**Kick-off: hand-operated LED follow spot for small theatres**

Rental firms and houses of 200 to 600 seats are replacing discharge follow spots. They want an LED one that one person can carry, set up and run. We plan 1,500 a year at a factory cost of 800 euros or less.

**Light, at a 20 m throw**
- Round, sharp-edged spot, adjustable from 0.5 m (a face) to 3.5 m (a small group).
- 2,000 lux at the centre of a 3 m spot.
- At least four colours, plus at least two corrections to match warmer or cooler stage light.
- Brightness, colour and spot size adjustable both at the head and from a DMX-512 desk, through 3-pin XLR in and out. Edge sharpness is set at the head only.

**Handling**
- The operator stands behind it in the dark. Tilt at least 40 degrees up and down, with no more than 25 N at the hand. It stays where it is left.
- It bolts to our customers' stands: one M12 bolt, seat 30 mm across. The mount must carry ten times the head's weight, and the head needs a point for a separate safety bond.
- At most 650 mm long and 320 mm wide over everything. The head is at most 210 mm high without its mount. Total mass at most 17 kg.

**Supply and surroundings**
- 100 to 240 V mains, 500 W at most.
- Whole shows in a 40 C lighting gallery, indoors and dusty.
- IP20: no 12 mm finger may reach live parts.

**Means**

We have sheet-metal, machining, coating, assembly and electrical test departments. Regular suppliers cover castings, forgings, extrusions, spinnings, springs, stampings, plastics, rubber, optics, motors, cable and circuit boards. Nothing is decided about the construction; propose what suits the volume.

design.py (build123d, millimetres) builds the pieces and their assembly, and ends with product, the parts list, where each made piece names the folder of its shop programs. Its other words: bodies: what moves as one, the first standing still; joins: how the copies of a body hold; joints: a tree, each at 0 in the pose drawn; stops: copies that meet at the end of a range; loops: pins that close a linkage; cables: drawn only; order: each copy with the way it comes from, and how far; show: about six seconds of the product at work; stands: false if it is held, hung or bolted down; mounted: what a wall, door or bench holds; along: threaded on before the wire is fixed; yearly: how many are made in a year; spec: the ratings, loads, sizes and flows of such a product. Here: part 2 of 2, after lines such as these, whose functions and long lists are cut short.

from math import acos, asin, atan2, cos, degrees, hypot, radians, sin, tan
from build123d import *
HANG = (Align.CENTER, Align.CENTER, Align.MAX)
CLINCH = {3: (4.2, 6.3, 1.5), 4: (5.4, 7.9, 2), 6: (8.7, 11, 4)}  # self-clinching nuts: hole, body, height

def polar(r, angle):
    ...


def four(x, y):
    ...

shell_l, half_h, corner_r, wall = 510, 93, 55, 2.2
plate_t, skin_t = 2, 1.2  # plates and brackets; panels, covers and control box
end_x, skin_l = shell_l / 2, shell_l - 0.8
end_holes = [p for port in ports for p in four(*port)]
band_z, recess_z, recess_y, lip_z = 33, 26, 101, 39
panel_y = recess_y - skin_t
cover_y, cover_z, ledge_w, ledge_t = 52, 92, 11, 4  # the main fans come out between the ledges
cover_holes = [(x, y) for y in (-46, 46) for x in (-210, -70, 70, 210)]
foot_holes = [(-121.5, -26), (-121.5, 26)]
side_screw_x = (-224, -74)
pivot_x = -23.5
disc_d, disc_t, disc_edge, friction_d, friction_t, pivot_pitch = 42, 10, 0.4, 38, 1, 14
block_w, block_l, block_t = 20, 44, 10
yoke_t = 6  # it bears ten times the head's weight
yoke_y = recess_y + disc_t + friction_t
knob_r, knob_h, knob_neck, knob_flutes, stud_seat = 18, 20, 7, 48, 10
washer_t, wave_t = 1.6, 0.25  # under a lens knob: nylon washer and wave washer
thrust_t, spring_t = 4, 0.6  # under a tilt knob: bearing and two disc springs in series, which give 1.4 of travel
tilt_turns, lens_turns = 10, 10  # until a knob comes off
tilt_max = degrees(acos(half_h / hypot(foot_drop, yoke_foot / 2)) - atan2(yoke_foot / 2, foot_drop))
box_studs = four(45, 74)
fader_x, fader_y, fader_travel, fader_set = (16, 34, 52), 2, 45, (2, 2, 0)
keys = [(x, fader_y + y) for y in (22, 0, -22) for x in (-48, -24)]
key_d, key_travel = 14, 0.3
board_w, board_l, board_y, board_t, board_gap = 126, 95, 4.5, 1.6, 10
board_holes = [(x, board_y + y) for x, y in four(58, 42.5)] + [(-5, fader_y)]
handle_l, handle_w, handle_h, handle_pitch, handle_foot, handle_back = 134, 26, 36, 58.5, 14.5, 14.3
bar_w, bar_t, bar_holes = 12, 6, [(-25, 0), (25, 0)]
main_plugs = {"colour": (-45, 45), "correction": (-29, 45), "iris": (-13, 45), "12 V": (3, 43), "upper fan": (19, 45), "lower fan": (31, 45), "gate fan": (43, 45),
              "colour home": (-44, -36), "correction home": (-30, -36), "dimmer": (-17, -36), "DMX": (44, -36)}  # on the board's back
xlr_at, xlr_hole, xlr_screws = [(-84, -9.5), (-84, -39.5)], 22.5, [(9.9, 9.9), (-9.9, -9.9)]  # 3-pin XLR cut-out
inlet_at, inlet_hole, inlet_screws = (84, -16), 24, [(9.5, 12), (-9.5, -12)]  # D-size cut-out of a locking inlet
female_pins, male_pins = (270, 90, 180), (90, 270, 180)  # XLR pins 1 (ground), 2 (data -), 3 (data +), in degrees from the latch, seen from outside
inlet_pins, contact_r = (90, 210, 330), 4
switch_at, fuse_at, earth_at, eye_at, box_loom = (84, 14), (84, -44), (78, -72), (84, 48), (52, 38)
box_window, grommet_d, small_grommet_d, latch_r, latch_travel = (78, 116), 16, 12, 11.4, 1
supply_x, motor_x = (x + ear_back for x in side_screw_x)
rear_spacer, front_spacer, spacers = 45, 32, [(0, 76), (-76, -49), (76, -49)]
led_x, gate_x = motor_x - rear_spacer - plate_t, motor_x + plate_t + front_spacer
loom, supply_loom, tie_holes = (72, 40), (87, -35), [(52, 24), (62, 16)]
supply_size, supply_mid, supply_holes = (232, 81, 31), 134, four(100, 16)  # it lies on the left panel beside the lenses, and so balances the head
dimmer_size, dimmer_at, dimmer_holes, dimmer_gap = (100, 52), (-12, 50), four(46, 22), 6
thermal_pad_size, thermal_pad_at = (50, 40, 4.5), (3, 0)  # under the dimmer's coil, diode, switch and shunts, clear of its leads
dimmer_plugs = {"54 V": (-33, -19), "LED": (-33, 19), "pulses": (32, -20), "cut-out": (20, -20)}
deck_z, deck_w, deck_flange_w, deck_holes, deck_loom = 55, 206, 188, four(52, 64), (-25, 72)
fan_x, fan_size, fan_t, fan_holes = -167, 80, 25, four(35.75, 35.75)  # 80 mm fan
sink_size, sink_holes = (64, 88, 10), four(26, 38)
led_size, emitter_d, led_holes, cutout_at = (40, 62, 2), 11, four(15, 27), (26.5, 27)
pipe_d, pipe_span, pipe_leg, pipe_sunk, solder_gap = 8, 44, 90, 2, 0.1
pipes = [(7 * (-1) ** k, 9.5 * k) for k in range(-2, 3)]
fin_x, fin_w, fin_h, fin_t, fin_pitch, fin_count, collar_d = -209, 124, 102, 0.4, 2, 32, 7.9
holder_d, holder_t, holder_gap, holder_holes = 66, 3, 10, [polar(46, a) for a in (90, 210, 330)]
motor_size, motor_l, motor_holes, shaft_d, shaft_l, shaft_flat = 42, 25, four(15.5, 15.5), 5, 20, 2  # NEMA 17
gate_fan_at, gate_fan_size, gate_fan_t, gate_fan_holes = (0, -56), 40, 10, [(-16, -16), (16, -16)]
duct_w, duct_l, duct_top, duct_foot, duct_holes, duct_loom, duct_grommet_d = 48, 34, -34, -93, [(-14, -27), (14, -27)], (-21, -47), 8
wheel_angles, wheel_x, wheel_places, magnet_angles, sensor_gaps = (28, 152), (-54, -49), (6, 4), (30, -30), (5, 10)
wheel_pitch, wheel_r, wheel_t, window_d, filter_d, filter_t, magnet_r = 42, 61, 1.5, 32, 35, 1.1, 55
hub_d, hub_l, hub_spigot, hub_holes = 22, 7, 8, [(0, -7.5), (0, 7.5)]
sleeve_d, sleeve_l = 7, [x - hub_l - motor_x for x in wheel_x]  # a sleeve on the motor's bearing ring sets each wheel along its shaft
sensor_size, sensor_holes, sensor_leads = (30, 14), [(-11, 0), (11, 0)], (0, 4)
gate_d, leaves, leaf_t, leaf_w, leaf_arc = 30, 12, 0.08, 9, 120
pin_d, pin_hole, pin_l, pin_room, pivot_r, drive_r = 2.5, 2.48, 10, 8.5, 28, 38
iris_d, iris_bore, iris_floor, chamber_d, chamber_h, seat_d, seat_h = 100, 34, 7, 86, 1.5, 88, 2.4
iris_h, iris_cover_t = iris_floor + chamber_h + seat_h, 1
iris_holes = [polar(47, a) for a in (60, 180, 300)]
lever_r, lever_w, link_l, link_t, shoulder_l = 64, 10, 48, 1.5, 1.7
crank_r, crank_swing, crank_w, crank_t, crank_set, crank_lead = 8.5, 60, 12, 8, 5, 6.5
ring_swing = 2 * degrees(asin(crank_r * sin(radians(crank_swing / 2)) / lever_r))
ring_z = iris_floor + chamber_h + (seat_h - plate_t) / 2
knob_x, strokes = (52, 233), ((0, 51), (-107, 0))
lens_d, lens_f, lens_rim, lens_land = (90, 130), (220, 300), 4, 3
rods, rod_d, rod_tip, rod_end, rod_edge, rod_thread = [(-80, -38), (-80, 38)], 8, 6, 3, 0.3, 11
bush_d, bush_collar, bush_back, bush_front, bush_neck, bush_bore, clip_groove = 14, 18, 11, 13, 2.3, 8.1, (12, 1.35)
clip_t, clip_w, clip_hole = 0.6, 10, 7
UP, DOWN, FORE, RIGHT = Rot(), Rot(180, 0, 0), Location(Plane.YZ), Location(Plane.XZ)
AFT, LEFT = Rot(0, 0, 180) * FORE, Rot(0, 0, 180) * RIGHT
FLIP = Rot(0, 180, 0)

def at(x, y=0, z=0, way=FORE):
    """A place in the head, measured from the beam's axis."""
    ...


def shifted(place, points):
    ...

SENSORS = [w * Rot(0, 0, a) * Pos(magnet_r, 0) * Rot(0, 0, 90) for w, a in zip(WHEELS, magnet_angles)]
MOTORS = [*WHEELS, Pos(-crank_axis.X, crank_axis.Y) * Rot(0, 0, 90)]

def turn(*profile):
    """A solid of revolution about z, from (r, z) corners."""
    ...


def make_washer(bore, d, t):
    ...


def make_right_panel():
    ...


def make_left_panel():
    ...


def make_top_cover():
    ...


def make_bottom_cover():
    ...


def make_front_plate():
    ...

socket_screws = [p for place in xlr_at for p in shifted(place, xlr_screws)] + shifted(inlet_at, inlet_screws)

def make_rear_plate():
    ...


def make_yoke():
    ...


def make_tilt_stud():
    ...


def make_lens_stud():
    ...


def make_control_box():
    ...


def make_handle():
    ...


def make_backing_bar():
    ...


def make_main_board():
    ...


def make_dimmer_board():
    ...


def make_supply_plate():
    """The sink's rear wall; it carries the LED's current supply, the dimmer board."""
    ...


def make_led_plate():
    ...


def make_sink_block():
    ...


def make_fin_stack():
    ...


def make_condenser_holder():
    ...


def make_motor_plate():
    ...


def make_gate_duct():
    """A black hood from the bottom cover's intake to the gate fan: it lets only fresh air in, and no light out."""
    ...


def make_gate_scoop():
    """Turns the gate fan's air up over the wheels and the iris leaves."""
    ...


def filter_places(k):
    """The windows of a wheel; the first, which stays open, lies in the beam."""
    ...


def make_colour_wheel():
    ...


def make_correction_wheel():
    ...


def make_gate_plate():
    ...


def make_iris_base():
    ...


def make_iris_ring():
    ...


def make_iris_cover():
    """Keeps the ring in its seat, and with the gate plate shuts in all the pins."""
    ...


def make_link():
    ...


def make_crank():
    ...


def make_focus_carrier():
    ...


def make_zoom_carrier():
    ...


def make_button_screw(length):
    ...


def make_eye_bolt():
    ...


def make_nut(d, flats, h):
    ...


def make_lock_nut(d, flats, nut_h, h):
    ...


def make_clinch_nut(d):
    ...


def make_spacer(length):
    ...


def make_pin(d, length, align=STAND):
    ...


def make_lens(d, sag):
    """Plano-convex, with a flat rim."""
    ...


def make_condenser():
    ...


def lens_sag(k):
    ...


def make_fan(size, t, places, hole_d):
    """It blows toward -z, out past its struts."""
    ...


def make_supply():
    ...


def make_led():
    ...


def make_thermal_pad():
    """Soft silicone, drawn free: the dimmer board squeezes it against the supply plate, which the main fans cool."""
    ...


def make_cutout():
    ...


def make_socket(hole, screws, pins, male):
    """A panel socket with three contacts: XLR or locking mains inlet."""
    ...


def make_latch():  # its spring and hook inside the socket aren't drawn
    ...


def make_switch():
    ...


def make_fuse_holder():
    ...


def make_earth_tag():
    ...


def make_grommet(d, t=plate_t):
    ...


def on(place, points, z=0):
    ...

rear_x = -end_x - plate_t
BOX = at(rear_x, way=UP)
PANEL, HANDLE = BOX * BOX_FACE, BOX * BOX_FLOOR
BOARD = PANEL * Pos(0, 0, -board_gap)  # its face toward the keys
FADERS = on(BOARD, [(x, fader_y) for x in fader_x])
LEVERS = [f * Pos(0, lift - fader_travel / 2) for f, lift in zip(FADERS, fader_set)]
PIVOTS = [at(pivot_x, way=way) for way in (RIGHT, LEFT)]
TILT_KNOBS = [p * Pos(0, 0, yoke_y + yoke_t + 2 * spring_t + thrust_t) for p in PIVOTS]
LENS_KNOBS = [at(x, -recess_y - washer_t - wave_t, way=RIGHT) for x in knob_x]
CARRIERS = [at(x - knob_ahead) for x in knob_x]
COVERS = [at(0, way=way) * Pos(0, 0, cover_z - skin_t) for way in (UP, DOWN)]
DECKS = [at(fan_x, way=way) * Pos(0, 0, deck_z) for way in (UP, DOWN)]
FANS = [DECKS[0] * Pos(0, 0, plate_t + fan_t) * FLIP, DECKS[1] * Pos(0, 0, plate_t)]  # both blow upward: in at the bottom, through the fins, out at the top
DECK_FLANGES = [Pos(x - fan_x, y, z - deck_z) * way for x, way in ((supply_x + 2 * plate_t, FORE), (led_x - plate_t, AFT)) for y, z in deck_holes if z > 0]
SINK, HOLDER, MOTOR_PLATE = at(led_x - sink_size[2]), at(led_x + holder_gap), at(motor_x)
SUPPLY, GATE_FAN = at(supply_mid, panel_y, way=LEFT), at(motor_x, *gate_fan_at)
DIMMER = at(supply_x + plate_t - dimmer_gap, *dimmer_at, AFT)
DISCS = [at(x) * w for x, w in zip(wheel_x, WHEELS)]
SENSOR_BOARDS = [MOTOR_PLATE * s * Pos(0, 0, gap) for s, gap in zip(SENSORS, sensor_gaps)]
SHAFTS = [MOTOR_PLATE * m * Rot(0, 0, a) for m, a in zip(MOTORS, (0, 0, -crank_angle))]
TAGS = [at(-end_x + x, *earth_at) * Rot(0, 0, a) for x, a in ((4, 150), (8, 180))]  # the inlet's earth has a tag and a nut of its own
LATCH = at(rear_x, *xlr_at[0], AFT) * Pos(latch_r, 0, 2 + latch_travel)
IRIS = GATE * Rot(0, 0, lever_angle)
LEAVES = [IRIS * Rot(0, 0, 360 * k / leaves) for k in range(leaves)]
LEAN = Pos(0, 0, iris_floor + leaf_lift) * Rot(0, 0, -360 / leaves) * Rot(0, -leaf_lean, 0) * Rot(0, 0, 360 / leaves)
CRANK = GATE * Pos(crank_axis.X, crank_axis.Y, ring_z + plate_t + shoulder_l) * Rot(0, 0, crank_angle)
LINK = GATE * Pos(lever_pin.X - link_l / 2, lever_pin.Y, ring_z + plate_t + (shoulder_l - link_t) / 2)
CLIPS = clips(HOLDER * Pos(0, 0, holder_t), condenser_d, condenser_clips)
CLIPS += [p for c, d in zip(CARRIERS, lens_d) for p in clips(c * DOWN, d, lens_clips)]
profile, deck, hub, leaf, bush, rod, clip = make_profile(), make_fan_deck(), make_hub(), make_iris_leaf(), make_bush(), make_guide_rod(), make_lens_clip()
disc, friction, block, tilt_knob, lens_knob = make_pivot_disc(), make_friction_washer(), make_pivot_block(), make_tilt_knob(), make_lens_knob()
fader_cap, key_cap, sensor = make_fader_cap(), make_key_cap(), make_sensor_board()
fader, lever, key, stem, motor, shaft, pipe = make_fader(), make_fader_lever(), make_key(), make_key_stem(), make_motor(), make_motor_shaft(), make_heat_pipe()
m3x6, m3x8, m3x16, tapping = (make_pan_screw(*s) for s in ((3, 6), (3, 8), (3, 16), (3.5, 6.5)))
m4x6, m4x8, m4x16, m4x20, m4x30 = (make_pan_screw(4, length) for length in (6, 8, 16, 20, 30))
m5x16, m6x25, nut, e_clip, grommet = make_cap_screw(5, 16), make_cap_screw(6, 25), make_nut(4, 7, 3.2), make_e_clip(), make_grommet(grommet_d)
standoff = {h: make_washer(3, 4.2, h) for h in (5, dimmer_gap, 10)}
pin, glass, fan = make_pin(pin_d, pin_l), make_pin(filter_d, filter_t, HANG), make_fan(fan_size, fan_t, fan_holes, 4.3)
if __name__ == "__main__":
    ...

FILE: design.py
    nylon, small_grommet, button = make_washer(6.4, 18, washer_t), make_grommet(small_grommet_d), {length: make_button_screw(length) for length in (6, 8)}
    clinch, small_nut, lock_nut = {d: make_clinch_nut(d) for d in CLINCH}, make_nut(3, 5.5, 2.4), make_lock_nut(4, 7, 3.2, 5)

    shoulder = turn((0, -4.5), (1.5, -4.5), (1.5, 0), (1.97, 0), (1.97, shoulder_l), (3.5, shoulder_l), (3.5, shoulder_l + 1.8), (0, shoulder_l + 1.8))
    assembly = Compound(children=[
        at(pivot_x, way=UP) * make_yoke(),  # Yoke-1
        *[at(0, way=way) * profile for way in (UP, Rot(0, 0, 180), FLIP, DOWN)],  # Profile
        at(0, -panel_y, way=RIGHT) * make_right_panel(),  # Right panel-1
        at(0, panel_y, way=LEFT) * make_left_panel(),  # Left panel-1
        *[at(x, way=way) * Pos(0, 0, recess_y) * tapping for way in (RIGHT, LEFT) for x in side_screw_x],  # Side screw
        COVERS[0] * make_top_cover(),  # Top cover-1
        COVERS[1] * make_bottom_cover(),  # Bottom cover-1
        *[p * m4x6 for p in on(COVERS[0], cover_holes, skin_t) + on(COVERS[1], cover_holes + foot_holes, skin_t)],  # Cover screw
        at(end_x) * make_front_plate(),  # Front plate-1
        at(rear_x) * make_rear_plate(),  # Rear plate-1
        *[p * m5x16 for way in (FORE, AFT) for p in on(at(0, way=way), end_holes, end_x + plate_t)],  # End screw
        *[p * Pos(0, 0, panel_y) * block for p in PIVOTS],  # Pivot block
        *[p * Pos(0, 0, recess_y) * disc for p in PIVOTS],  # Pivot disc
        *[p * Pos(0, s * pivot_pitch, panel_y - block_t) * FLIP * m4x20 for p in PIVOTS for s in (-1, 1)],  # Pivot screw
        *[p * Pos(0, 0, yoke_y - friction_t) * friction for p in PIVOTS],  # Friction washer
        *[p * Pos(0, 0, yoke_y + yoke_t + k * spring_t) * make_washer(8.2, 20, spring_t) for p in PIVOTS for k in (0, 1)],  # Disc spring
        *[p * FLIP * make_washer(8.1, 21, thrust_t) for p in TILT_KNOBS],  # Thrust bearing
        *[p * tilt_knob for p in TILT_KNOBS],  # Tilt knob
        *[p * Pos(0, 0, stud_seat) * make_tilt_stud() for p in TILT_KNOBS],  # Tilt stud
        *[p * lens_knob for p in LENS_KNOBS],  # Lens knob
        *[p * Pos(0, 0, stud_seat) * make_lens_stud() for p in LENS_KNOBS],  # Lens stud
        *[p * FLIP * make_washer(6.4, 16, wave_t) for p in LENS_KNOBS],  # Wave washer
        *[at(x, -recess_y, way=RIGHT) * nylon for x in knob_x],  # Knob washer
        *[at(x, -panel_y, way=LEFT) * nylon for x in knob_x],  # Slide pad
        *[at(x, washer_t + plate_t - panel_y, way=LEFT) * clinch[6] for x in knob_x],  # Carrier nut
        CARRIERS[0] * make_focus_carrier(),  # Focus carrier-1
        CARRIERS[1] * make_zoom_carrier(),  # Zoom carrier-1
        CARRIERS[0] * Pos(0, 0, -lens_rim) * make_lens(lens_d[0], lens_sag(0)),  # Focus lens-1
        CARRIERS[1] * Pos(0, 0, -lens_rim) * make_lens(lens_d[1], lens_sag(1)),  # Zoom lens-1
        *[p * bush for c in CARRIERS for p in on(c, rods)],  # Bush
        *[p * e_clip for c in CARRIERS for p in on(c, rods, bush_neck)],  # Bush clip
        *[p * clip for p in CLIPS],  # Lens clip
        *[p * Pos(clip_hole, 0, clip_t) * m3x6 for p in CLIPS],  # Clip screw
        *[p * Pos(clip_hole, 0, -plate_t) * FLIP * clinch[3] for p in CLIPS[3:]],  # Clip nut
        *[p * rod for p in on(at(gate_x), rods, plate_t)],  # Guide rod
        *[at(gate_x, *p, AFT) * m4x8 for p in rods],  # Rod screw
        at(gate_x) * make_gate_plate(),  # Gate plate-1
        *[p * m4x8 for p in on(at(gate_x), spacers, plate_t)],  # Gate screw
        IRIS * make_iris_base(),  # Iris base-1
        *[p * Pos(pivot_r, 0) * pin for p in LEAVES],  # Pivot pin
        *[p * LEAN * leaf for p in LEAVES],  # Iris leaf
        IRIS * Pos(0, 0, ring_z) * make_iris_ring(),  # Iris ring-1
        *[p * Pos(drive_r, 0, ring_z + plate_t - pin_l) * pin for p in LEAVES],  # Drive pin
        IRIS * Pos(0, 0, iris_h) * make_iris_cover(),  # Iris cover-1
        *[p * button[6] for p in on(IRIS, iris_holes, iris_h + iris_cover_t) + [q * FLIP for q in on(IRIS, iris_holes, -plate_t)]],  # Iris screw
        LINK * make_link(),  # Link-1
        CRANK * make_crank(),  # Crank-1
        *[p * shoulder for p in (IRIS * Pos(lever_r, 0, ring_z + plate_t), CRANK * Pos(crank_r, 0) * FLIP)],  # Link screw
        IRIS * Pos(lever_r, 0, ring_z) * FLIP * small_nut,  # Link nut-1
        CRANK * Pos(0, shaft_flat + 4, crank_set) * LEFT * make_pin(3, 4, HANG),  # Crank screw-1
        MOTOR_PLATE * make_motor_plate(),  # Motor plate-1
        *[p * make_spacer(front_spacer) for p in on(MOTOR_PLATE, spacers, plate_t)],  # Front spacer
        *[p * make_spacer(rear_spacer) for p in on(at(led_x), spacers, plate_t)],  # Rear spacer
        *[at(led_x, *p, AFT) * nut for p in spacers],  # Spacer nut
        *[MOTOR_PLATE * m * motor for m in MOTORS],  # Motor
        *[p * shaft for p in SHAFTS],  # Motor shaft
        *[p * m3x6 for m in MOTORS for p in on(MOTOR_PLATE * m, motor_holes, plate_t)],  # Motor screw
        GATE_FAN * FLIP * make_fan(gate_fan_size, gate_fan_t, four(16, 16), 3.4),  # Gate fan-1
        *[at(motor_x - gate_fan_t, *p, AFT) * m3x16 for p in shifted(gate_fan_at, gate_fan_holes)],  # Gate fan screw
        GATE_FAN * Pos(0, 0, plate_t) * make_gate_scoop(),  # Gate scoop-1
        *[p * small_nut for p in on(GATE_FAN, gate_fan_holes, plate_t + skin_t)],  # Gate fan nut
        MOTOR_PLATE * make_gate_duct(),  # Gate duct-1
        *[p * FLIP * m3x6 for p in on(MOTOR_PLATE, duct_holes, -skin_t)],  # Duct screw
        at(motor_x + duct_loom[0], -duct_w / 2, duct_loom[1], LEFT) * make_grommet(duct_grommet_d, skin_t),  # Duct grommet-1
        SHAFTS[0] * make_washer(shaft_d + 0.2, sleeve_d, sleeve_l[0]),  # Short sleeve-1
        SHAFTS[1] * make_washer(shaft_d + 0.2, sleeve_d, sleeve_l[1]),  # Long sleeve-1
        DISCS[0] * make_colour_wheel(),  # Colour wheel-1
        DISCS[1] * make_correction_wheel(),  # Correction wheel-1
        *[p * hub for p in DISCS],  # Hub
        *[p * button[8] for d in DISCS for p in on(d, hub_holes, wheel_t)],  # Wheel screw
        *[p * Pos(shaft_flat + 8, 0, -hub_l / 2) * FORE * make_pin(3, 8, HANG) for p in DISCS],  # Hub screw
        *[p * glass for p in on(DISCS[0], filter_places(0)[1:])],  # Colour filter
        *[p * glass for p in on(DISCS[1], filter_places(1)[1:])],  # Correction filter
        *[p * Pos(*polar(magnet_r, a), wheel_t - 2) * make_pin(4, 2) for p, a in zip(DISCS, magnet_angles)],  # Magnet
        *[MOTOR_PLATE * s * Pos(*sensor_leads) * small_grommet for s in SENSORS],  # Sensor grommet
        *[p * sensor for p in SENSOR_BOARDS],  # Sensor board
        *[p * standoff[5] for p in on(MOTOR_PLATE * SENSORS[0], sensor_holes)],  # Short standoff
        *[p * standoff[10] for p in on(MOTOR_PLATE * SENSORS[1], sensor_holes)],  # Long standoff
        *[p * button[6] for s in SENSOR_BOARDS for p in on(s, sensor_holes, board_t)],  # Sensor screw
        at(led_x) * make_led_plate(),  # LED plate-1
        *[at(x, y, skin_t + plate_t - cover_z, UP) * clinch[4] for x, y in foot_holes],  # Foot nut
        SINK * make_sink_block(),  # Sink block-1

        *[p * pipe for p in on(SINK, pipes, pipe_sunk)],  # Heat pipe
        at(fin_x) * make_fin_stack(),  # Fin stack-1
        *[p * m4x8 for p in on(at(led_x), sink_holes, plate_t)],  # Sink screw
        at(led_x) * make_led(),  # LED module-1
        at(led_x, *cutout_at) * make_cutout(),  # Thermal cut-out-1
        *[p * m3x8 for p in on(at(led_x), led_holes, led_size[2]) + on(at(led_x), [cutout_at], 1.3)],  # LED screw
        *[p * standoff[10] for p in on(at(led_x), holder_holes)],  # Holder standoff

        HOLDER * make_condenser_holder(),  # Condenser holder-1
        *[p * m3x8 for p in on(HOLDER, holder_holes, holder_t)],  # Holder screw
        HOLDER * Pos(0, 0, holder_t) * make_condenser(),  # Condenser-1
        *[p * deck for p in DECKS],  # Fan deck
        *[d * p * clinch[4] for d in DECKS for p in on(DOWN, fan_holes) + DECK_FLANGES],  # Deck nut
        *[p * Pos(*deck_loom) * small_grommet for p in DECKS],  # Deck grommet
        *[p * fan for p in FANS],  # Main fan
        *[p * m4x30 for d in DECKS for p in on(d, fan_holes, plate_t + fan_t)],  # Fan screw
        *[p * m4x8 for p in on(at(led_x), deck_holes, plate_t) + on(at(supply_x, way=AFT), deck_holes)],  # Deck screw
        at(supply_x) * make_supply_plate(),  # Supply plate-1
        SUPPLY * make_supply(),  # Power supply-1
        *[p * m4x6 for p in on(SUPPLY, supply_holes, skin_t)],  # Supply screw
        *[p * standoff[dimmer_gap] for p in on(DIMMER, dimmer_holes, -dimmer_gap)],  # Dimmer standoff
        DIMMER * Pos(*thermal_pad_at, plate_t - dimmer_gap) * make_thermal_pad(),  # Thermal pad-1
        DIMMER * make_dimmer_board(),  # Dimmer board-1
        *[p * m3x6 for p in on(DIMMER, dimmer_holes, board_t)],  # Dimmer screw
        *[p * grommet for p in (at(led_x, *loom), at(supply_x, *loom), at(rear_x, *box_loom), *[at(x, *supply_loom) for x in (led_x, motor_x, gate_x)])],  # Grommet
        at(rear_x, *xlr_at[0], AFT) * make_socket(xlr_hole, xlr_screws, female_pins, False),  # DMX out socket-1
        LATCH * make_latch(),  # DMX latch-1
        at(rear_x, *xlr_at[1], AFT) * make_socket(xlr_hole, xlr_screws, male_pins, True),  # DMX in socket-1
        at(rear_x, *inlet_at, AFT) * make_socket(inlet_hole, inlet_screws, inlet_pins, True),  # Mains inlet-1
        *[at(rear_x - 2, *p, AFT) * m3x8 for p in socket_screws],  # Socket screw
        *[at(-end_x, *p) * Rot(0, 0, 15) * small_nut for p in socket_screws],  # Socket nut
        at(rear_x, *switch_at, AFT) * Rot(0, 0, 90) * make_switch(),  # Mains switch-1
        at(rear_x, *fuse_at, AFT) * make_fuse_holder(),  # Fuse holder-1
        at(-end_x, *fuse_at) * make_nut(12, 18, 6),  # Fuse nut-1
        at(rear_x, *earth_at, AFT) * m4x16,  # Earth screw-1
        at(-end_x, *earth_at) * make_washer(4.3, 8, 0.8),  # Earth washer-1
        *[at(-end_x + x, *earth_at) * nut for x in (0.8, 4.8, 8.8)],  # Earth nut
        *[p * make_earth_tag() for p in TAGS],  # Earth tag
        at(rear_x, *eye_at, AFT) * make_eye_bolt(),  # Safety eye-1
        at(-end_x, *eye_at) * make_washer(8.4, 16, 1.6),  # Eye washer-1
        at(-end_x + 1.6, *eye_at) * make_lock_nut(8, 13, 6.8, 9.2),  # Eye nut-1
        BOX * make_control_box(),  # Control box-1
        *[p * make_pin(4, 10) for p in on(at(rear_x - skin_t), box_studs)],  # Box stud
        *[p * lock_nut for p in on(at(-end_x), box_studs)],  # Box nut
        HANDLE * make_handle(),  # Handle-1
        HANDLE * Pos(0, 0, -skin_t) * make_backing_bar(),  # Backing bar-1
        *[p * m4x8 for p in on(HANDLE, bar_holes)],  # Bar screw
        *[HANDLE * Pos(s * handle_pitch, 0, handle_foot) * make_washer(6.4, 12, 1.6) for s in (-1, 1)],  # Handle washer
        *[HANDLE * Pos(s * handle_pitch, 0, handle_foot + 1.6) * m6x25 for s in (-1, 1)],  # Handle screw
        *[p * FLIP * standoff[10] for p in on(PANEL, board_holes)],  # Board standoff
        BOARD * Pos(0, 0, -board_t) * make_main_board(),  # Main board-1
        *[p * FLIP * m3x6 for p in on(BOARD, board_holes, -board_t)],  # Board screw
        *[p * fader for p in FADERS],  # Fader
        *[p * lever for p in LEVERS],  # Fader lever
        *[p * Pos(0, 0, board_gap + 1.5) * fader_cap for p in LEVERS],  # Fader cap
        *[p * key for p in on(BOARD, keys)],  # Key switch
        *[p * stem for p in on(BOARD, keys)],  # Key stem
        *[p * key_cap for p in on(BOARD, keys, 5.3)],  # Key cap
    ])


# ---- The product
def made(name, material, finish, **more):
    return {name: {"folder": name.lower().replace(" ", "_"), "material": material, "finish": finish, **more}}


def bought(what, *names, **more):
    return {name: {"bought": what, **more} for name in names}


def thread(d, pitch, start, end, male=False, place=(0, 0)):
    return {"male": male, "d": d, "pitch": pitch, "from": [*place, start], "to": [*place, end]}


def copies(name, first, last=None):
    """Copies 1 to first, or first to last."""
    return [f"{name}-{n}" for n in (range(first, last + 1) if last else range(1, first + 1))]


def point(place, *local):
    return list((place * Pos(*local)).position if local else place.position)


def heading(place, *local):
    return list((place * Pos(*(local or (0, 0, 1)))).position - place.position)


def put(what, way=None, travel=40):
    step = {"put": [what] if isinstance(what, str) else what}
    return step | {"from": heading(way), "travel": travel} if way else step


def group(name, steps, way, travel):
    return [{"group": name, "steps": steps}, put("@" + name, way, travel)]


def within(steps):
    return [c for s in steps for c in (within(s["steps"]) if "group" in s else s["put"]) if c[0] != "@"]


def wheel_steps(k, name, filters):
    n = k + 1
    return [put(name), put(filters, AFT), put(f"Magnet-{n}", FORE), put(f"Hub-{n}", AFT), put(copies("Wheel screw", 2 * n - 1, 2 * n), FORE)]


def carrier_steps(k, name):
    n = k + 1
    return [put(f"{name} carrier-1"), put(f"Carrier nut-{n}", LEFT, 20), put(copies("Clip nut", 3 * n - 2, 3 * n), FORE),
            put(f"Slide pad-{n}", RIGHT), put(copies("Bush", 2 * n - 1, 2 * n), AFT),
            put(copies("Bush clip", 2 * n - 1, 2 * n), RIGHT), put(f"{name} lens-1", AFT), put(copies("Lens clip", 3 * n + 1, 3 * n + 3), AFT),
            put(copies("Clip screw", 3 * n + 1, 3 * n + 3), AFT)]


def panel_steps(n, name, outside, inside):
    return [put(name), put(f"Pivot block-{n}", inside), put(f"Pivot disc-{n}", outside), put(copies("Pivot screw", 2 * n - 1, 2 * n), inside),
            put(f"Friction washer-{n}", outside)]


def deck_steps(n, way):
    nuts = copies("Deck nut", 8 * n - 7, 8 * n)
    return [put(f"Fan deck-{n}"), put(nuts[:4], way * DOWN), *[{"put": pair, "path": [[x, 0, 0], heading(way, 0, 0, 40)]} for pair, x in ((nuts[4:6], 5), (nuts[6:], -5))],
            put(f"Deck grommet-{n}", way), put(f"Main fan-{n}", way), put(copies("Fan screw", 4 * n - 3, 4 * n), way)]


def knob_steps(kind, n):  # the knob is moulded round its bolt's head, not pushed on
    return [put(f"{kind} stud-{n}"), put(f"{kind} knob-{n}", LEFT if (kind, n) == ("Tilt", 2) else RIGHT)]


wheel_sets = [wheel_steps(0, "Colour wheel-1", copies("Colour filter", 5)), wheel_steps(1, "Correction wheel-1", copies("Correction filter", 3))]
carrier_sets = [carrier_steps(0, "Focus"), carrier_steps(1, "Zoom")]
ring_set = [put("Iris ring-1"), put(copies("Drive pin", leaves), AFT)]
controls = [("Fader", "Fader lever", n) for n in (1, 2, 3)] + [("Key switch", "Key stem", n) for n in range(1, 7)]
order = [
    put("LED plate-1"), put(copies("Holder standoff", 3), AFT), {"put": copies("Foot nut", 2), "path": [[0, 0, 5], [-40, 0, 0]]}, put(["Grommet-1", "Grommet-4"], FORE),
    put(copies("Rear spacer", 3), FORE), put(copies("Spacer nut", 3), AFT),
    *group("sink", [put("Sink block-1"), put(copies("Heat pipe", 5), AFT), put("Fin stack-1", AFT, 80)], AFT, 40),
    put(copies("Sink screw", 4), FORE), put(["LED module-1", "Thermal cut-out-1"], FORE), put(copies("LED screw", 5), FORE),
    *group("condenser", [put("Condenser holder-1"), put("Condenser-1", FORE), put(copies("Lens clip", 3), FORE), put(copies("Clip screw", 3), FORE)], FORE, 40),
    put(copies("Holder screw", 3), FORE),
    *group("upper fan", deck_steps(1, UP), AFT, 110), *group("lower fan", deck_steps(2, DOWN), AFT, 110), put(copies("Deck screw", 4), FORE),
    *group("supply", [put("Supply plate-1"), put(copies("Dimmer standoff", 4), FORE), put("Grommet-2", FORE)], AFT, 40),
    put(copies("Deck screw", 5, 8), AFT), put("Thermal pad-1", AFT), put("Dimmer board-1", AFT), put(copies("Dimmer screw", 4), AFT),
    *group("motors", [
        put("Motor plate-1"), put(copies("Short standoff", 2) + copies("Long standoff", 2), AFT), put(copies("Sensor grommet", 2) + ["Grommet-5"], FORE),
        *[put([f"Motor-{n}", f"Motor shaft-{n}"], AFT) for n in (1, 2, 3)], put(copies("Motor screw", 12), FORE),
        put("Gate fan-1", AFT), put(copies("Gate fan screw", 2), AFT), put("Gate scoop-1", FORE), put(copies("Gate fan nut", 2), FORE),
        *group("duct", [put("Gate duct-1"), put("Duct grommet-1", RIGHT)], AFT, 40), put(copies("Duct screw", 2), AFT),
        put(copies("Sensor board", 2), FORE), put(copies("Sensor screw", 4), FORE), put(["Short sleeve-1", "Long sleeve-1"], FORE),
        *group("colour", wheel_sets[0], FORE, 40), put("Hub screw-1", DISCS[0] * FORE, 70),
        *group("correction", wheel_sets[1], FORE, 40), put("Hub screw-2", DISCS[1] * FORE, 70)], FORE, 40),
    put(copies("Front spacer", 3), FORE),
    *group("gate", [
        put("Gate plate-1"), put("Grommet-6", FORE),
        *group("iris", [put("Iris base-1"), put(copies("Pivot pin", leaves), AFT), *[put(c, AFT) for c in copies("Iris leaf", leaves)],
                        *group("ring", ring_set, AFT, 40), put("Iris cover-1", AFT), put(copies("Iris screw", 3), AFT),
                        *group("crank", [put("Crank-1"), put("Link-1", FORE), put("Link screw-2", FORE)], AFT, 40),
                        put("Link screw-1", AFT), put("Link nut-1", FORE)], AFT, 40),
        put(copies("Iris screw", 4, 6), FORE),
        put(copies("Guide rod", 2), FORE), put(copies("Rod screw", 2), AFT)], FORE, 40),
    put(copies("Gate screw", 3), FORE), put("Crank screw-1", CRANK * LEFT, 70),
    *group("focus", carrier_sets[0], FORE, 240), *group("zoom", carrier_sets[1], FORE, 60),
    *group("right side", panel_steps(1, "Right panel-1", RIGHT, LEFT), RIGHT, 40), put(copies("Side screw", 2), RIGHT),
    *group("left side", [*panel_steps(2, "Left panel-1", LEFT, RIGHT), put("Power supply-1", RIGHT), put(copies("Supply screw", 4), LEFT)], LEFT, 60),
    put(copies("Side screw", 3, 4), LEFT), put("Front plate-1", FORE), put(copies("Profile", 4), AFT, shell_l + 10), put(copies("End screw", 8), FORE),
    *group("rear", [
        put("Rear plate-1"), put("Grommet-3", FORE), put(["DMX out socket-1", "DMX latch-1"], AFT), put(["DMX in socket-1", "Mains inlet-1"], AFT),
        put(copies("Socket screw", 6), AFT), put(copies("Socket nut", 6), FORE), put(["Mains switch-1", "Fuse holder-1", "Earth screw-1"], AFT), put("Fuse nut-1", FORE),
        *[put(c, FORE) for c in ("Earth washer-1", "Earth nut-1", "Earth tag-1", "Earth nut-2", "Earth tag-2", "Earth nut-3")],
        put("Safety eye-1", AFT), put("Eye washer-1", FORE), put("Eye nut-1", FORE),
        *group("control", [
            put("Control box-1"), put(copies("Box stud", 4), AFT, 15), put(copies("Board standoff", 5), PANEL),
            *group("board", [put("Main board-1"), *[put([f"{a}-{n}", f"{b}-{n}"], PANEL) for a, b, n in controls], put(copies("Key cap", 6), PANEL)], PANEL * FLIP, 70),
            put(copies("Board screw", 5), PANEL * FLIP, 70), put(copies("Fader cap", 3), PANEL),
            put("Backing bar-1", PANEL * FLIP, 70), put(copies("Bar screw", 2), HANDLE)], AFT, 40),
        put(copies("Box nut", 4), FORE)], AFT, 40),
    put(copies("End screw", 9, 16), AFT, 80), put("Handle-1", HANDLE),
    put(copies("Handle washer", 2), HANDLE, 60), put(copies("Handle screw", 2), HANDLE, 60),
    put("Bottom cover-1", DOWN), put(copies("Cover screw", 9, 18), DOWN),
    put("Top cover-1", UP), put(copies("Cover screw", 8), UP), put(copies("Knob washer", 2), RIGHT), put(copies("Wave washer", 2), RIGHT),
    *group("focus knob", knob_steps("Lens", 1), RIGHT, 40), *group("zoom knob", knob_steps("Lens", 2), RIGHT, 40),
    put("Yoke-1", DOWN, 130), *[put(c, RIGHT) for c in (*copies("Disc spring", 2), "Thrust bearing-1")],
    *[put(c, LEFT) for c in (*copies("Disc spring", 3, 4), "Thrust bearing-2")],
    *group("right knob", knob_steps("Tilt", 1), RIGHT, 40), *group("left knob", knob_steps("Tilt", 2), LEFT, 40),
]

sides, slides, discs, faders = ("right", "left"), ("focus", "zoom"), ("colour", "correction"), ("dimmer fader", "temperature fader", "iris fader")
moving = {
    **{f"{s} knob": within(knob_steps("Tilt", n)) for n, s in enumerate(sides, 1)},
    **{f"{s} knob": within(knob_steps("Lens", n)) for n, s in enumerate(slides, 1)},
    **{s: within(carrier_sets[n - 1]) + [f"Knob washer-{n}", f"Wave washer-{n}"] for n, s in enumerate(slides, 1)},
    **{s: within(wheel_sets[n - 1]) + [f"Motor shaft-{n}", f"Hub screw-{n}", f"{sleeve} sleeve-1"] for n, s, sleeve in zip((1, 2), discs, ("Short", "Long"))},
    "crank": ["Crank-1", "Crank screw-1", "Motor shaft-3", "Link screw-2"], "link": ["Link-1"], "ring": within(ring_set) + ["Link screw-1", "Link nut-1"],
    **{f"leaf {n}": [f"Iris leaf-{n}"] for n in range(1, leaves + 1)},
    **{s: [f"Fader lever-{n}", f"Fader cap-{n}"] for n, s in enumerate(faders, 1)},
    **{f"key {n}": [f"Key stem-{n}", f"Key cap-{n}"] for n in range(1, 7)}, "latch": ["DMX latch-1"],
}
head = [c for c in within(order) if c != "Yoke-1" and not any(c in body for body in moving.values())]


def joint(name, kind, place, on="head", moves=None, axis=None, **more):
    return {"name": name, "type": kind, "on": on, "moves": moves or name, "at": point(place), "axis": axis or heading(place), **more}


def stops(name, ends, a, b):
    return [{"joint": name, "at": end, "between": [a, b]} for end in ends]


def each(names, other, how):
    return [[name, other, how] for name in names]


# ---- Wiring. A terminal is a place whose z points along its lead.
def row(place, count, pitch):
    return [place * Pos((k - (count - 1) / 2) * pitch, 0) for k in range(count)]


def header(name, count, pitch=2):
    return row(BOARD * Pos(*main_plugs[name], -board_t) * FLIP, count, pitch)


def dimmer(name, pitch=2):
    return row(DIMMER * Pos(*dimmer_plugs[name], board_t), 2, pitch)


def contacts(place, pins):
    return [at(rear_x, *place, AFT) * Pos(*polar(contact_r, a), -28) * FLIP for a in pins]


def wires(d, colours, starts, ends, *via):
    """One core a colour, from a terminal by the given (x, y, z) to a terminal."""
    cores = []
    for colour, a, b in zip(colours.split(), starts, ends):
        route = [a.position, *[at(*p).position for p in via], b.position]
        ways = [heading(a), *[list((q - p).normalized()) for p, q in zip(route, route[2:])], heading(b, 0, 0, -1)]
        cores.append({"d": d, "finish": colour + " rubber", "through": [["head", list(p), way] for p, way in zip(route, ways)]})
    return cores


def through(x, place):
    return [(x - 4, *place), (x + plate_t + 4, *place)]


(neutral, live, earth), switch_tabs = contacts(inlet_at, inlet_pins), row(at(rear_x + 17, *switch_at) * Rot(0, 0, 90), 2, 7)
dmx_out, dmx_in = contacts(xlr_at[0], female_pins), contacts(xlr_at[1], male_pins)
fuse_tip, fuse_tab = at(rear_x + 30, *fuse_at), at(rear_x + 26, fuse_at[0], fuse_at[1] + 5.2)
earth_tags = [p * Pos(12, 0, 0.8) for p in TAGS]
mains_in, low_out = (row(SUPPLY * Pos(supply_size[0] / 2 + 3, y, -supply_size[2] / 2) * FORE, count, 9) for y, count in ((-22, 3), (18, 4)))
led_pads = row(at(led_x + led_size[2] + 0.5), 2, 32)
cutout_legs = row(at(led_x, *cutout_at) * Pos(0, -22, 2.5) * RIGHT, 2, 5)
motor_plugs = [row(MOTOR_PLATE * m * Pos(motor_size / 2 + 4, 0, 5 - motor_l) * FORE, 4, 2) for m in MOTORS]
fan_leads = [row(d * Pos(deck_loom[0], fan_size / 2, fan_t / 2) * LEFT, 2, 2) for d in DECKS]
to_decks = [[(fan_x + deck_loom[0], s * deck_loom[1], s * (deck_z + z)) for z in (-4, 6)] for s in (1, -1)]
gate_fan_leads = row(at(motor_x - gate_fan_t, -18, duct_loom[1] + 2, AFT), 2, 2)
to_duct = [(motor_x + duct_loom[0], y - duct_w / 2, duct_loom[1]) for y in (-6, 4)]
sensor_pads = [row(s * Pos(*sensor_leads) * DOWN, 3, 3.6) for s in SENSOR_BOARDS]  # +5 V, signal, ground
to_sensors = [[(motor_x + x, *point(s, *sensor_leads)[:2]) for x in (-8, 1)] for s in SENSORS]
out_of_box, to_fans = through(rear_x, box_loom), through(supply_x, loom)
to_led = to_fans + through(led_x, loom)
to_motors, across = out_of_box + to_led, [(-96, 40, 58), (-96, -60, 55)]
to_supply = [(-206, 80, -34), *[p for x in (led_x, motor_x, gate_x) for p in through(x, supply_loom)]]  # the mains cores run in a sleeve of their own

cables = [
    *wires(2.5, "brown", [live], [fuse_tip], (-206, 86, -30)), *wires(2.5, "brown", [fuse_tab], switch_tabs[:1], (-210, 78, -28), (-222, 76, -6)),
    *wires(2.5, "brown", switch_tabs[1:], mains_in[:1], (-222, 76, 12), (-222, 74, -12), (-212, 75, -22), *to_supply),
    *wires(2.5, "blue", [neutral], mains_in[1:2], (-214, 83, -16), *to_supply),
    *wires(2.5, "green", [earth], earth_tags[:1], (-210, 76, -26), (-222, 73, -42), (-236, 71, -58)),
    *wires(2.5, "green", earth_tags[1:], mains_in[2:], (-238, 69, -52), (-222, 75, -38), *to_supply),
    *wires(2.5, "red black", dimmer("54 V", 5.08), low_out[2:], (-230, 30, 6), (-224, 72, -30), *to_supply, (-6, 82, -28), (-4, 82, 16)),
    *wires(2, "yellow black", header("12 V", 2, 3.96), low_out[:2], *out_of_box, (-238, 62, 4), (-224, 72, -30), *to_supply, (-6, 82, -28), (-4, 82, -2)),
    *wires(2.5, "red", dimmer("LED", 5.08)[:1], led_pads[1:], (-236, 50, 60), *to_led, (-108, 42, 0)),
    *wires(2.5, "black", dimmer("LED", 5.08)[1:], led_pads[:1], (-236, 50, 60), *to_led, (-108, 0, 38), (-108, -26, 24)),
    *wires(1.2, "white white", dimmer("cut-out"), cutout_legs, (-252, 0, 28), (-236, 58, 34), *to_led, (-108, 42, 2)),
    *wires(1.2, "white black", header("dimmer", 2), dimmer("pulses"), *out_of_box, (-252, 0, 26)),
    *wires(1.2, "black blue white", dmx_out, dmx_in, (-221, -84, -24)),
    *wires(1.2, "black blue white", header("DMX", 3), dmx_in, *out_of_box, (-252, 0, 26), (-240, -68, 24), (-221, -70, -24)),
    *wires(1.2, "red black", header("upper fan", 2), fan_leads[0], *out_of_box, *to_fans, *to_decks[0]),
    *wires(1.2, "red black", header("lower fan", 2), fan_leads[1], *out_of_box, (-252, 0, 26), (-240, -68, 24), (-222, -74, -24), (-208, -76, -30), *to_decks[1]),
    *wires(1.2, "red black", header("gate fan", 2), gate_fan_leads, *to_motors, *across, (-84, -72, 0), *to_duct),
    *wires(1.2, "black white red blue", header("colour", 4), motor_plugs[0], *to_motors),
    *wires(1.2, "black white red blue", header("correction", 4), motor_plugs[1], *to_motors, *across),
    *wires(1.2, "black white red blue", header("iris", 4), motor_plugs[2], *to_motors, (-94, 70, -8), (-88, 52, -18)),
    *wires(1, "red white black", header("colour home", 3), sensor_pads[0], *to_motors, *to_sensors[0]),
    *wires(1, "red white black", header("correction home", 3), sensor_pads[1], *to_motors, *across, *to_sensors[1]),
]

STEEL, LIGHT, BLACK = "steel DC01", "aluminium 5052-H32", "#1c1c1c paint"
fader_ranges = [(-lift, fader_travel - lift) for lift in fader_set]

product = {
    "name": "LED follow spot, 300 W",
    "yearly": 1500,
    "pieces": {
        **made("Profile", "aluminium 6063-T6", "#b4b4b4 anodised aluminium"),
        **{k: v for name in ("Right panel", "Left panel", "Top cover", "Bottom cover", "Front plate", "Rear plate", "Control box", "Motor plate",
                             "Gate plate", "Focus carrier", "Zoom carrier", "Gate duct", "Gate scoop") for k, v in made(name, STEEL, BLACK).items()},
        **made("Supply plate", LIGHT, "aluminium"), **made("LED plate", LIGHT, "aluminium"), **made("Fan deck", LIGHT, "aluminium"),
        **made("Yoke", "mild steel S235", BLACK), **made("Pivot disc", "aluminium 6061-T6", "aluminium"), **made("Friction washer", "leather", "brown leather"),
        **made("Pivot block", "mild steel S235", "zinc steel"), **made("Backing bar", "mild steel S235", "zinc steel"),
        **made("Tilt knob", "bakelite", "black plastic"), **made("Lens knob", "bakelite", "black plastic"), **made("Handle", "PA6-GF30", "black plastic"),
        **made("Fader cap", "ABS", "grey plastic"), **made("Key cap", "ABS", "grey plastic"),
        **made("Main board", "FR4", "green plastic"), **made("Dimmer board", "FR4", "green plastic"), **made("Sensor board", "FR4", "green plastic"),
        **made("Sink block", "copper", "copper"), **made("Fin stack", "aluminium 1050-H14", "aluminium"),
        **made("Condenser holder", LIGHT, "aluminium"), **made("Lens clip", "stainless steel 304", "stainless steel"),
        **made("Colour wheel", LIGHT, "black anodised aluminium"), **made("Correction wheel", LIGHT, "black anodised aluminium"),
        **made("Hub", "aluminium 6061-T6", "aluminium"), **made("Crank", "aluminium 6061-T6", "aluminium"),
        **made("Iris base", "aluminium 6061-T6", "black anodised aluminium"),
        **made("Iris leaf", "stainless spring steel 301", "stainless steel", flexible=True),
        **made("Iris ring", "stainless steel 304", "stainless steel"), **made("Iris cover", "stainless steel 304", "stainless steel"),
        **made("Link", "brass C260", "brass"), **made("Bush", "acetal (POM)", "white plastic"), **made("Guide rod", "stainless steel 303", "stainless steel"),
        **bought("ISO4762 M5x16", "End screw", finish="stainless steel"), **bought("ISO4762 M6x25", "Handle screw", finish="blackened steel"),
        **bought("TAPPING 3.5x6.5", "Side screw", finish="blackened steel"), **bought("ISO7045 M4x6", "Cover screw", "Supply screw", finish="blackened steel"),
        **bought("ISO7045 M4x8", "Bar screw", finish="blackened steel"),
        **bought("ISO7045 M4x8", "Rod screw", "Gate screw", "Sink screw", "Deck screw"),
        **bought("ISO7045 M4x20", "Pivot screw"), **bought("ISO7045 M4x16", "Earth screw"), **bought("ISO7045 M4x30", "Fan screw"),
        **bought("ISO7045 M3x6", "Clip screw", "Motor screw", "Duct screw", "Dimmer screw", "Board screw"),
        **bought("ISO7380 M3x6", "Sensor screw", "Iris screw"), **bought("ISO7380 M3x8", "Wheel screw"),
        **bought("ISO7045 M3x8", "Socket screw", finish="blackened steel"),
        **bought("ISO7045 M3x8", "LED screw", "Holder screw"), **bought("ISO7045 M3x16", "Gate fan screw"),
        **bought("ISO4026 M3x8", "Hub screw"), **bought("ISO4026 M3x4", "Crank screw"),
        **bought("ISO4017 M8x45", "Tilt stud"), **bought("ISO4017 M6x25", "Lens stud"), **bought("ISO7089 M6", "Handle washer", finish="blackened steel"),
        # lets the tilt knob turn with the head, so that it keeps its setting; cage and two washers are one ring
        **bought("needle thrust bearing AXK 0821 with two AS 0821 washers", "Thrust bearing", material="bearing steel 100Cr6", finish="blackened steel"),
        # drawn flat, as the locked knobs press them; they keep up the drag when a knob is eased
        **bought("disc spring DIN 2093 20 x 8.2 x 0.6, free height 1.3, 450 N flat", "Disc spring", material="spring steel", finish="blackened steel"),
        **bought("single-wave spring washer 6.4 x 16 x 0.25, free height 1.25, 30 N flat", "Wave washer", material="spring steel", finish="blackened steel"),
        **bought("eye bolt DIN 580 M8, for the safety bond", "Safety eye", material="mild steel S235", finish="zinc steel", threads=[thread(8, 1.25, 0, -13, True)]),
        **bought("ISO7089 M8", "Eye washer"), **bought("ISO7040 M8", "Eye nut"),
        **{f"{s} sleeve": {"bought": f"round spacer 5.2 x 7 x {h}", "material": "brass C360", "finish": "brass"} for s, h in zip(("Short", "Long"), sleeve_l)},
        **bought("ISO4032 M4", "Earth nut", "Spacer nut"), **bought("ISO4032 M3", "Socket nut", "Gate fan nut", "Link nut"), **bought("ISO10511 M4", "Box nut"),
        **bought("CLINCH M3", "Clip nut"), **bought("CLINCH M4", "Deck nut", "Foot nut"), **bought("ISO4035 M12x1", "Fuse nut"), **bought("CLINCH M6", "Carrier nut"),
        **bought("STUD M4x10", "Box stud"), **bought("STANDOFF M3x5", "Short standoff"),
        **bought("STANDOFF M3x10", "Long standoff", "Holder standoff", "Board standoff"), **bought(f"STANDOFF M3x{dimmer_gap}", "Dimmer standoff"),
        **bought("thermal gap pad 50 x 40 x 4.5, 3 W/mK, insulating, self-adhesive on one side", "Thermal pad", material="silicone", finish="grey rubber", grams=27),
        **bought("ISO2338 2.5x10", "Pivot pin", "Drive pin"), **bought("DIN6799 12", "Bush clip"), **bought("MAGNET 4x2", "Magnet"),
        **bought("nylon washer 6.4 x 18 x 1.6", "Knob washer", "Slide pad", material="PA6", finish="black plastic"),
        **bought("shoulder screw DIN 923 M3, shoulder 4 x 1.7", "Link screw", material="stainless steel 303", threads=[thread(3, 0.5, 0, -4.5, True)]),
        **{f"{end} spacer": {"bought": f"hexagon spacer M4 x {h}, male-female", "material": "brass C360", "finish": "brass",
                             "threads": [thread(4, 0.7, 0, -8, True), thread(4, 0.7, h, h - 10)]} for end, h in (("Rear", rear_spacer), ("Front", front_spacer))},
        **{f"{s.title()} lens": {"bought": f"coated plano-convex lens {d} mm, f {f}", "material": "glass", "finish": "clear"} for s, d, f in zip(slides, lens_d, lens_f)},
        **bought("coated aspheric condenser lens 40 mm, f 24", "Condenser", material="glass", finish="clear"),
        # each filter is another coating on the same glass
        **bought("dichroic glass filter 35 x 1.1: yellow, amber, green, blue, red", "Colour filter", material="glass", finish="clear"),
        **bought("dichroic glass filter 35 x 1.1: 3200 K, 4600 K, 7500 K", "Correction filter", material="glass", finish="clear"),
        **bought("white LED module 39 V 300 W, 21000 lm from 11 mm, on copper board, with thermal paste", "LED module", material="copper", finish="copper", grams=45),
        **bought("bimetal thermal cut-out 90 C, normally closed, TO-220", "Thermal cut-out", finish="black plastic", grams=3),
        **bought("heat pipe 8 x 250", "Heat pipe", material="copper", finish="copper", grams=35),
        **bought("fan 80 x 25, 12 V 6 W, 110 m3/h", "Main fan", finish="black plastic", grams=100),
        **bought("fan 40 x 10, 12 V 1 W", "Gate fan", finish="black plastic", grams=15),
        **bought("stepper motor NEMA 17 x 25, 12 V 0.5 A, 130 N mm", "Motor", finish="blackened steel", grams=150, threads=[thread(3, 0.5, 0, -5, place=p) for p in motor_holes]),
        **bought("stepper motor NEMA 17 x 25, 12 V 0.5 A, 130 N mm", "Motor shaft", finish="steel", grams=5),
        **bought("slim enclosed power supply 232 x 81 x 31, fanless, 100-240 V to 54 V and 12 V, 500 W", "Power supply", finish="black anodised aluminium", grams=900,
                 threads=[thread(4, 0.7, 0, -6, place=p) for p in supply_holes]),
        **bought("3-pin XLR panel socket, female, with latch", "DMX out socket", finish="black plastic", grams=12),
        **bought("3-pin XLR panel socket, female, with latch", "DMX latch", finish="chrome", material="stainless steel 304"),
        **bought("3-pin XLR panel socket, male", "DMX in socket", finish="black plastic", grams=10),
        **bought("locking mains inlet 250 V 16 A, D size", "Mains inlet", finish="black plastic", grams=15),
        **bought("SWITCH rocker", "Mains switch"),
        **bought("panel fuse holder with fuse 5 x 20 T6.3 A 250 V", "Fuse holder", finish="black plastic", grams=8, threads=[thread(12, 1, 0, -11, True)]),
        **bought("serrated lock washer DIN 6798 A M4", "Earth washer", material="spring steel", finish="zinc steel"),  # its teeth aren't drawn
        **bought("serrated earth ring terminal M4", "Earth tag", material="brass C260", finish="brass"),
        **bought("rubber grommet 12 x 16 x 2", "Grommet", material="rubber", finish="black rubber"),
        **bought("rubber grommet 8 x 12 x 2", "Sensor grommet", "Deck grommet", material="rubber", finish="black rubber"),
        **bought("rubber grommet 4 x 8 x 1.2", "Duct grommet", material="rubber", finish="black rubber"),
        **bought("slide potentiometer 10k, 45 mm travel", "Fader", "Fader lever", finish="steel", material="steel DC01"),
        **bought("tactile key switch 12 x 12 with return spring", "Key switch", "Key stem", finish="black plastic", material="PBT-GF30"),
    },
    "bodies": {"yoke": ["Yoke-1"], "head": head, **moving},
    "joins": [  # hub, crank, wheel, link, pivot and handle screws also get threadlocker
        *each(copies("Heat pipe", 5), "Sink block-1", "solder"), *each(copies("Heat pipe", 5), "Fin stack-1", "press"),
        # clinch nuts, studs and standoffs lock by the sheet flowing into their grooves, and go in before the coat
        *each(copies("Holder standoff", 3), "LED plate-1", "press"), *each(copies("Dimmer standoff", 4), "Supply plate-1", "press"),
        *each(copies("Short standoff", 2) + copies("Long standoff", 2), "Motor plate-1", "press"),
        *each(copies("Board standoff", 5) + copies("Box stud", 4), "Control box-1", "press"), *each(copies("Foot nut", 2), "LED plate-1", "press"),
        *[j for n in (1, 2) for j in each(copies("Deck nut", 8 * n - 7, 8 * n), f"Fan deck-{n}", "press")],
        *[j for n, s in enumerate(slides, 1) for j in each(copies("Clip nut", 3 * n - 2, 3 * n), f"{s.title()} carrier-1", "press")],
        *each(copies("Pivot pin", leaves), "Iris base-1", "press"), *each(copies("Drive pin", leaves), "Iris ring-1", "press"),
        *each(copies("Colour filter", 5) + ["Magnet-1"], "Colour wheel-1", "glue"),  # high-temperature silicone
        *each(copies("Correction filter", 3) + ["Magnet-2"], "Correction wheel-1", "glue"),
        *each(copies("Fader", 3) + copies("Key switch", 6), "Main board-1", "solder"),
        *[[f"Fader cap-{n}", f"Fader lever-{n}", "press"] for n in (1, 2, 3)], *[[f"Key cap-{n}", f"Key stem-{n}", "press"] for n in range(1, 7)],
        # a bed of silicone takes up the play of the lens clips
        ["Condenser-1", "Condenser holder-1", "glue"], *[[f"{s.title()} lens-1", f"{s.title()} carrier-1", "glue"] for s in slides],
        *[[f"{kind} knob-{n}", f"{kind} stud-{n}", "overmould"] for kind in ("Tilt", "Lens") for n in (1, 2)],
        *[[f"Friction washer-{n}", f"Pivot disc-{n}", "glue"] for n in (1, 2)],
        *[[f"{part}-{n}", f"{s.title()} carrier-1", how] for n, s in enumerate(slides, 1) for part, how in (("Carrier nut", "press"), ("Slide pad", "glue"))],
        ["Thermal pad-1", "Supply plate-1", "glue"],  # by its own sticky face; the pad is a neutral grade, bought cured
        ["Mains switch-1", "Rear plate-1", "snap"],  # the switch's own barbs aren't drawn
    ],
    "joints": [
        # it pans on the stand's bolt, which is no part of the product
        joint("tilt", "hinge", PIVOTS[0], "yoke", "head", range=[-tilt_max, tilt_max], after={"right knob": 90, "left knob": 90}, holds_by=["Friction washer-1", "Yoke-1"]),
        *[joint(f"{s} knob", "screw", p, pitch=1.25, range=[0, tilt_turns * 360], comes_out=True) for s, p in zip(sides, TILT_KNOBS)],
        # each stroke holds with the other lens at 0: moved toward each other, the knobs meet after 145 in all
        *[joint(s, "slide", c * Pos(*rods[0]), range=stroke, after={f"{s} knob": 90}, holds_by=[f"Knob washer-{n}", "Right panel-1"])
          for n, (s, c, stroke) in enumerate(zip(slides, CARRIERS, strokes), 1)],
        *[joint(f"{s} knob", "screw", p, s, pitch=1, range=[0, lens_turns * 360], comes_out=True) for s, p in zip(slides, LENS_KNOBS)],
        # the steppers go from window to window, also for the temperature fader, and hold by their current
        *[joint(s, "hinge", p, holds_by=[f"Motor shaft-{n}", f"Motor-{n}"]) for n, (s, p) in enumerate(zip(discs, DISCS), 1)],
        joint("iris", "hinge", CRANK, moves="crank", range=[0, crank_swing], holds_by=["Motor shaft-3", "Motor-3"]),
        joint("link", "hinge", CRANK * Pos(crank_r, 0), "crank"), joint("ring", "hinge", IRIS),
        *[joint(f"leaf {n}", "hinge", p * Pos(pivot_r, 0, iris_floor)) for n, p in enumerate(LEAVES, 1)],
        *[joint(s, "slide", p, axis=heading(p, 0, 1, 0), range=r, holds_by=[f"Fader lever-{n}", f"Fader-{n}"])
          for n, (s, p, r) in enumerate(zip(faders, LEVERS, fader_ranges), 1)],
        # keys and latch hold no setting: their own springs bring them back
        *[joint(f"key {n}", "slide", p, range=[-key_travel, 0], holds_by="hand") for n, p in enumerate(on(BOARD, keys), 1)],
        joint("latch", "slide", LATCH, range=[-latch_travel, 0], holds_by="hand"),
    ],
    "loops": [
        {"between": ["link", "ring"], "at": point(IRIS, lever_r, 0, iris_h), "axis": heading(IRIS)},
        *[{"between": [f"leaf {n}", "ring"], "type": "slot", "at": point(p, drive_r, 0, iris_floor), "axis": heading(p), "along": heading(p, 1, 0, 0)}
          for n, p in enumerate(LEAVES, 1)],
    ],
    "stops": [
        *stops("tilt", (-tilt_max, tilt_max), "Profile-4", "Yoke-1"), *stops("iris", (0, crank_swing), "Iris ring-1", "Iris base-1"),
        *[s for n in (1, 2) for s in stops(slides[n - 1], strokes[n - 1], f"Lens stud-{n}", "Right panel-1")],
        *[s for n in (1, 2, 3) for s in stops(faders[n - 1], fader_ranges[n - 1], f"Fader lever-{n}", f"Fader-{n}")],
        *[s for n in range(1, 7) for s in stops(f"key {n}", (-key_travel, 0), f"Key stem-{n}", f"Key switch-{n}")],
    ],
    "cables": cables,  # plugs, sleeved crimps and the ties at the grommets and tie holes aren't drawn
    "order": order,
    "show": [
        {"move": {"dimmer fader": 40, "right knob": 90, "left knob": 90, "focus knob": 90, "zoom knob": 90}, "light": True, "seconds": 1},
        {"move": {"tilt": -25}, "seconds": 1},
        {"move": {"zoom": -75, "focus": 37}, "seconds": 1.2},
        {"move": {"key 3": -key_travel, "colour": 120}, "seconds": 0.6},
        {"move": {"key 3": 0, "iris fader": 40, "iris": 53}, "seconds": 1},
        {"move": {"tilt": 0, "zoom": 0, "focus": 0, "iris fader": 0, "iris": 0}, "seconds": 1.2},
        {"move": {"right knob": 0, "left knob": 0, "focus knob": 0, "zoom knob": 0}, "seconds": 0.4},
    ],
    "spec": {
        "size": [580, 280, None], "grams": 14800, "watts": 360, "ip": 20,  # the mass is an upper limit
        "volts": 230,  # it takes 100 to 240
        "work": [{"drive": "iris", "by": "motor", "out": "ring", "travel": ring_swing, "newtons": 400, "rated": 85}],
        "loads": [{"on": "Handle-1", "newtons": 20, "way": [0, 0, -1]}, {"on": "Handle-1", "newtons": 150, "way": [-1, 0, 0]}],  # steered, and carried
    },
    "stands": False,
    "mounted": ["Yoke-1"],
}
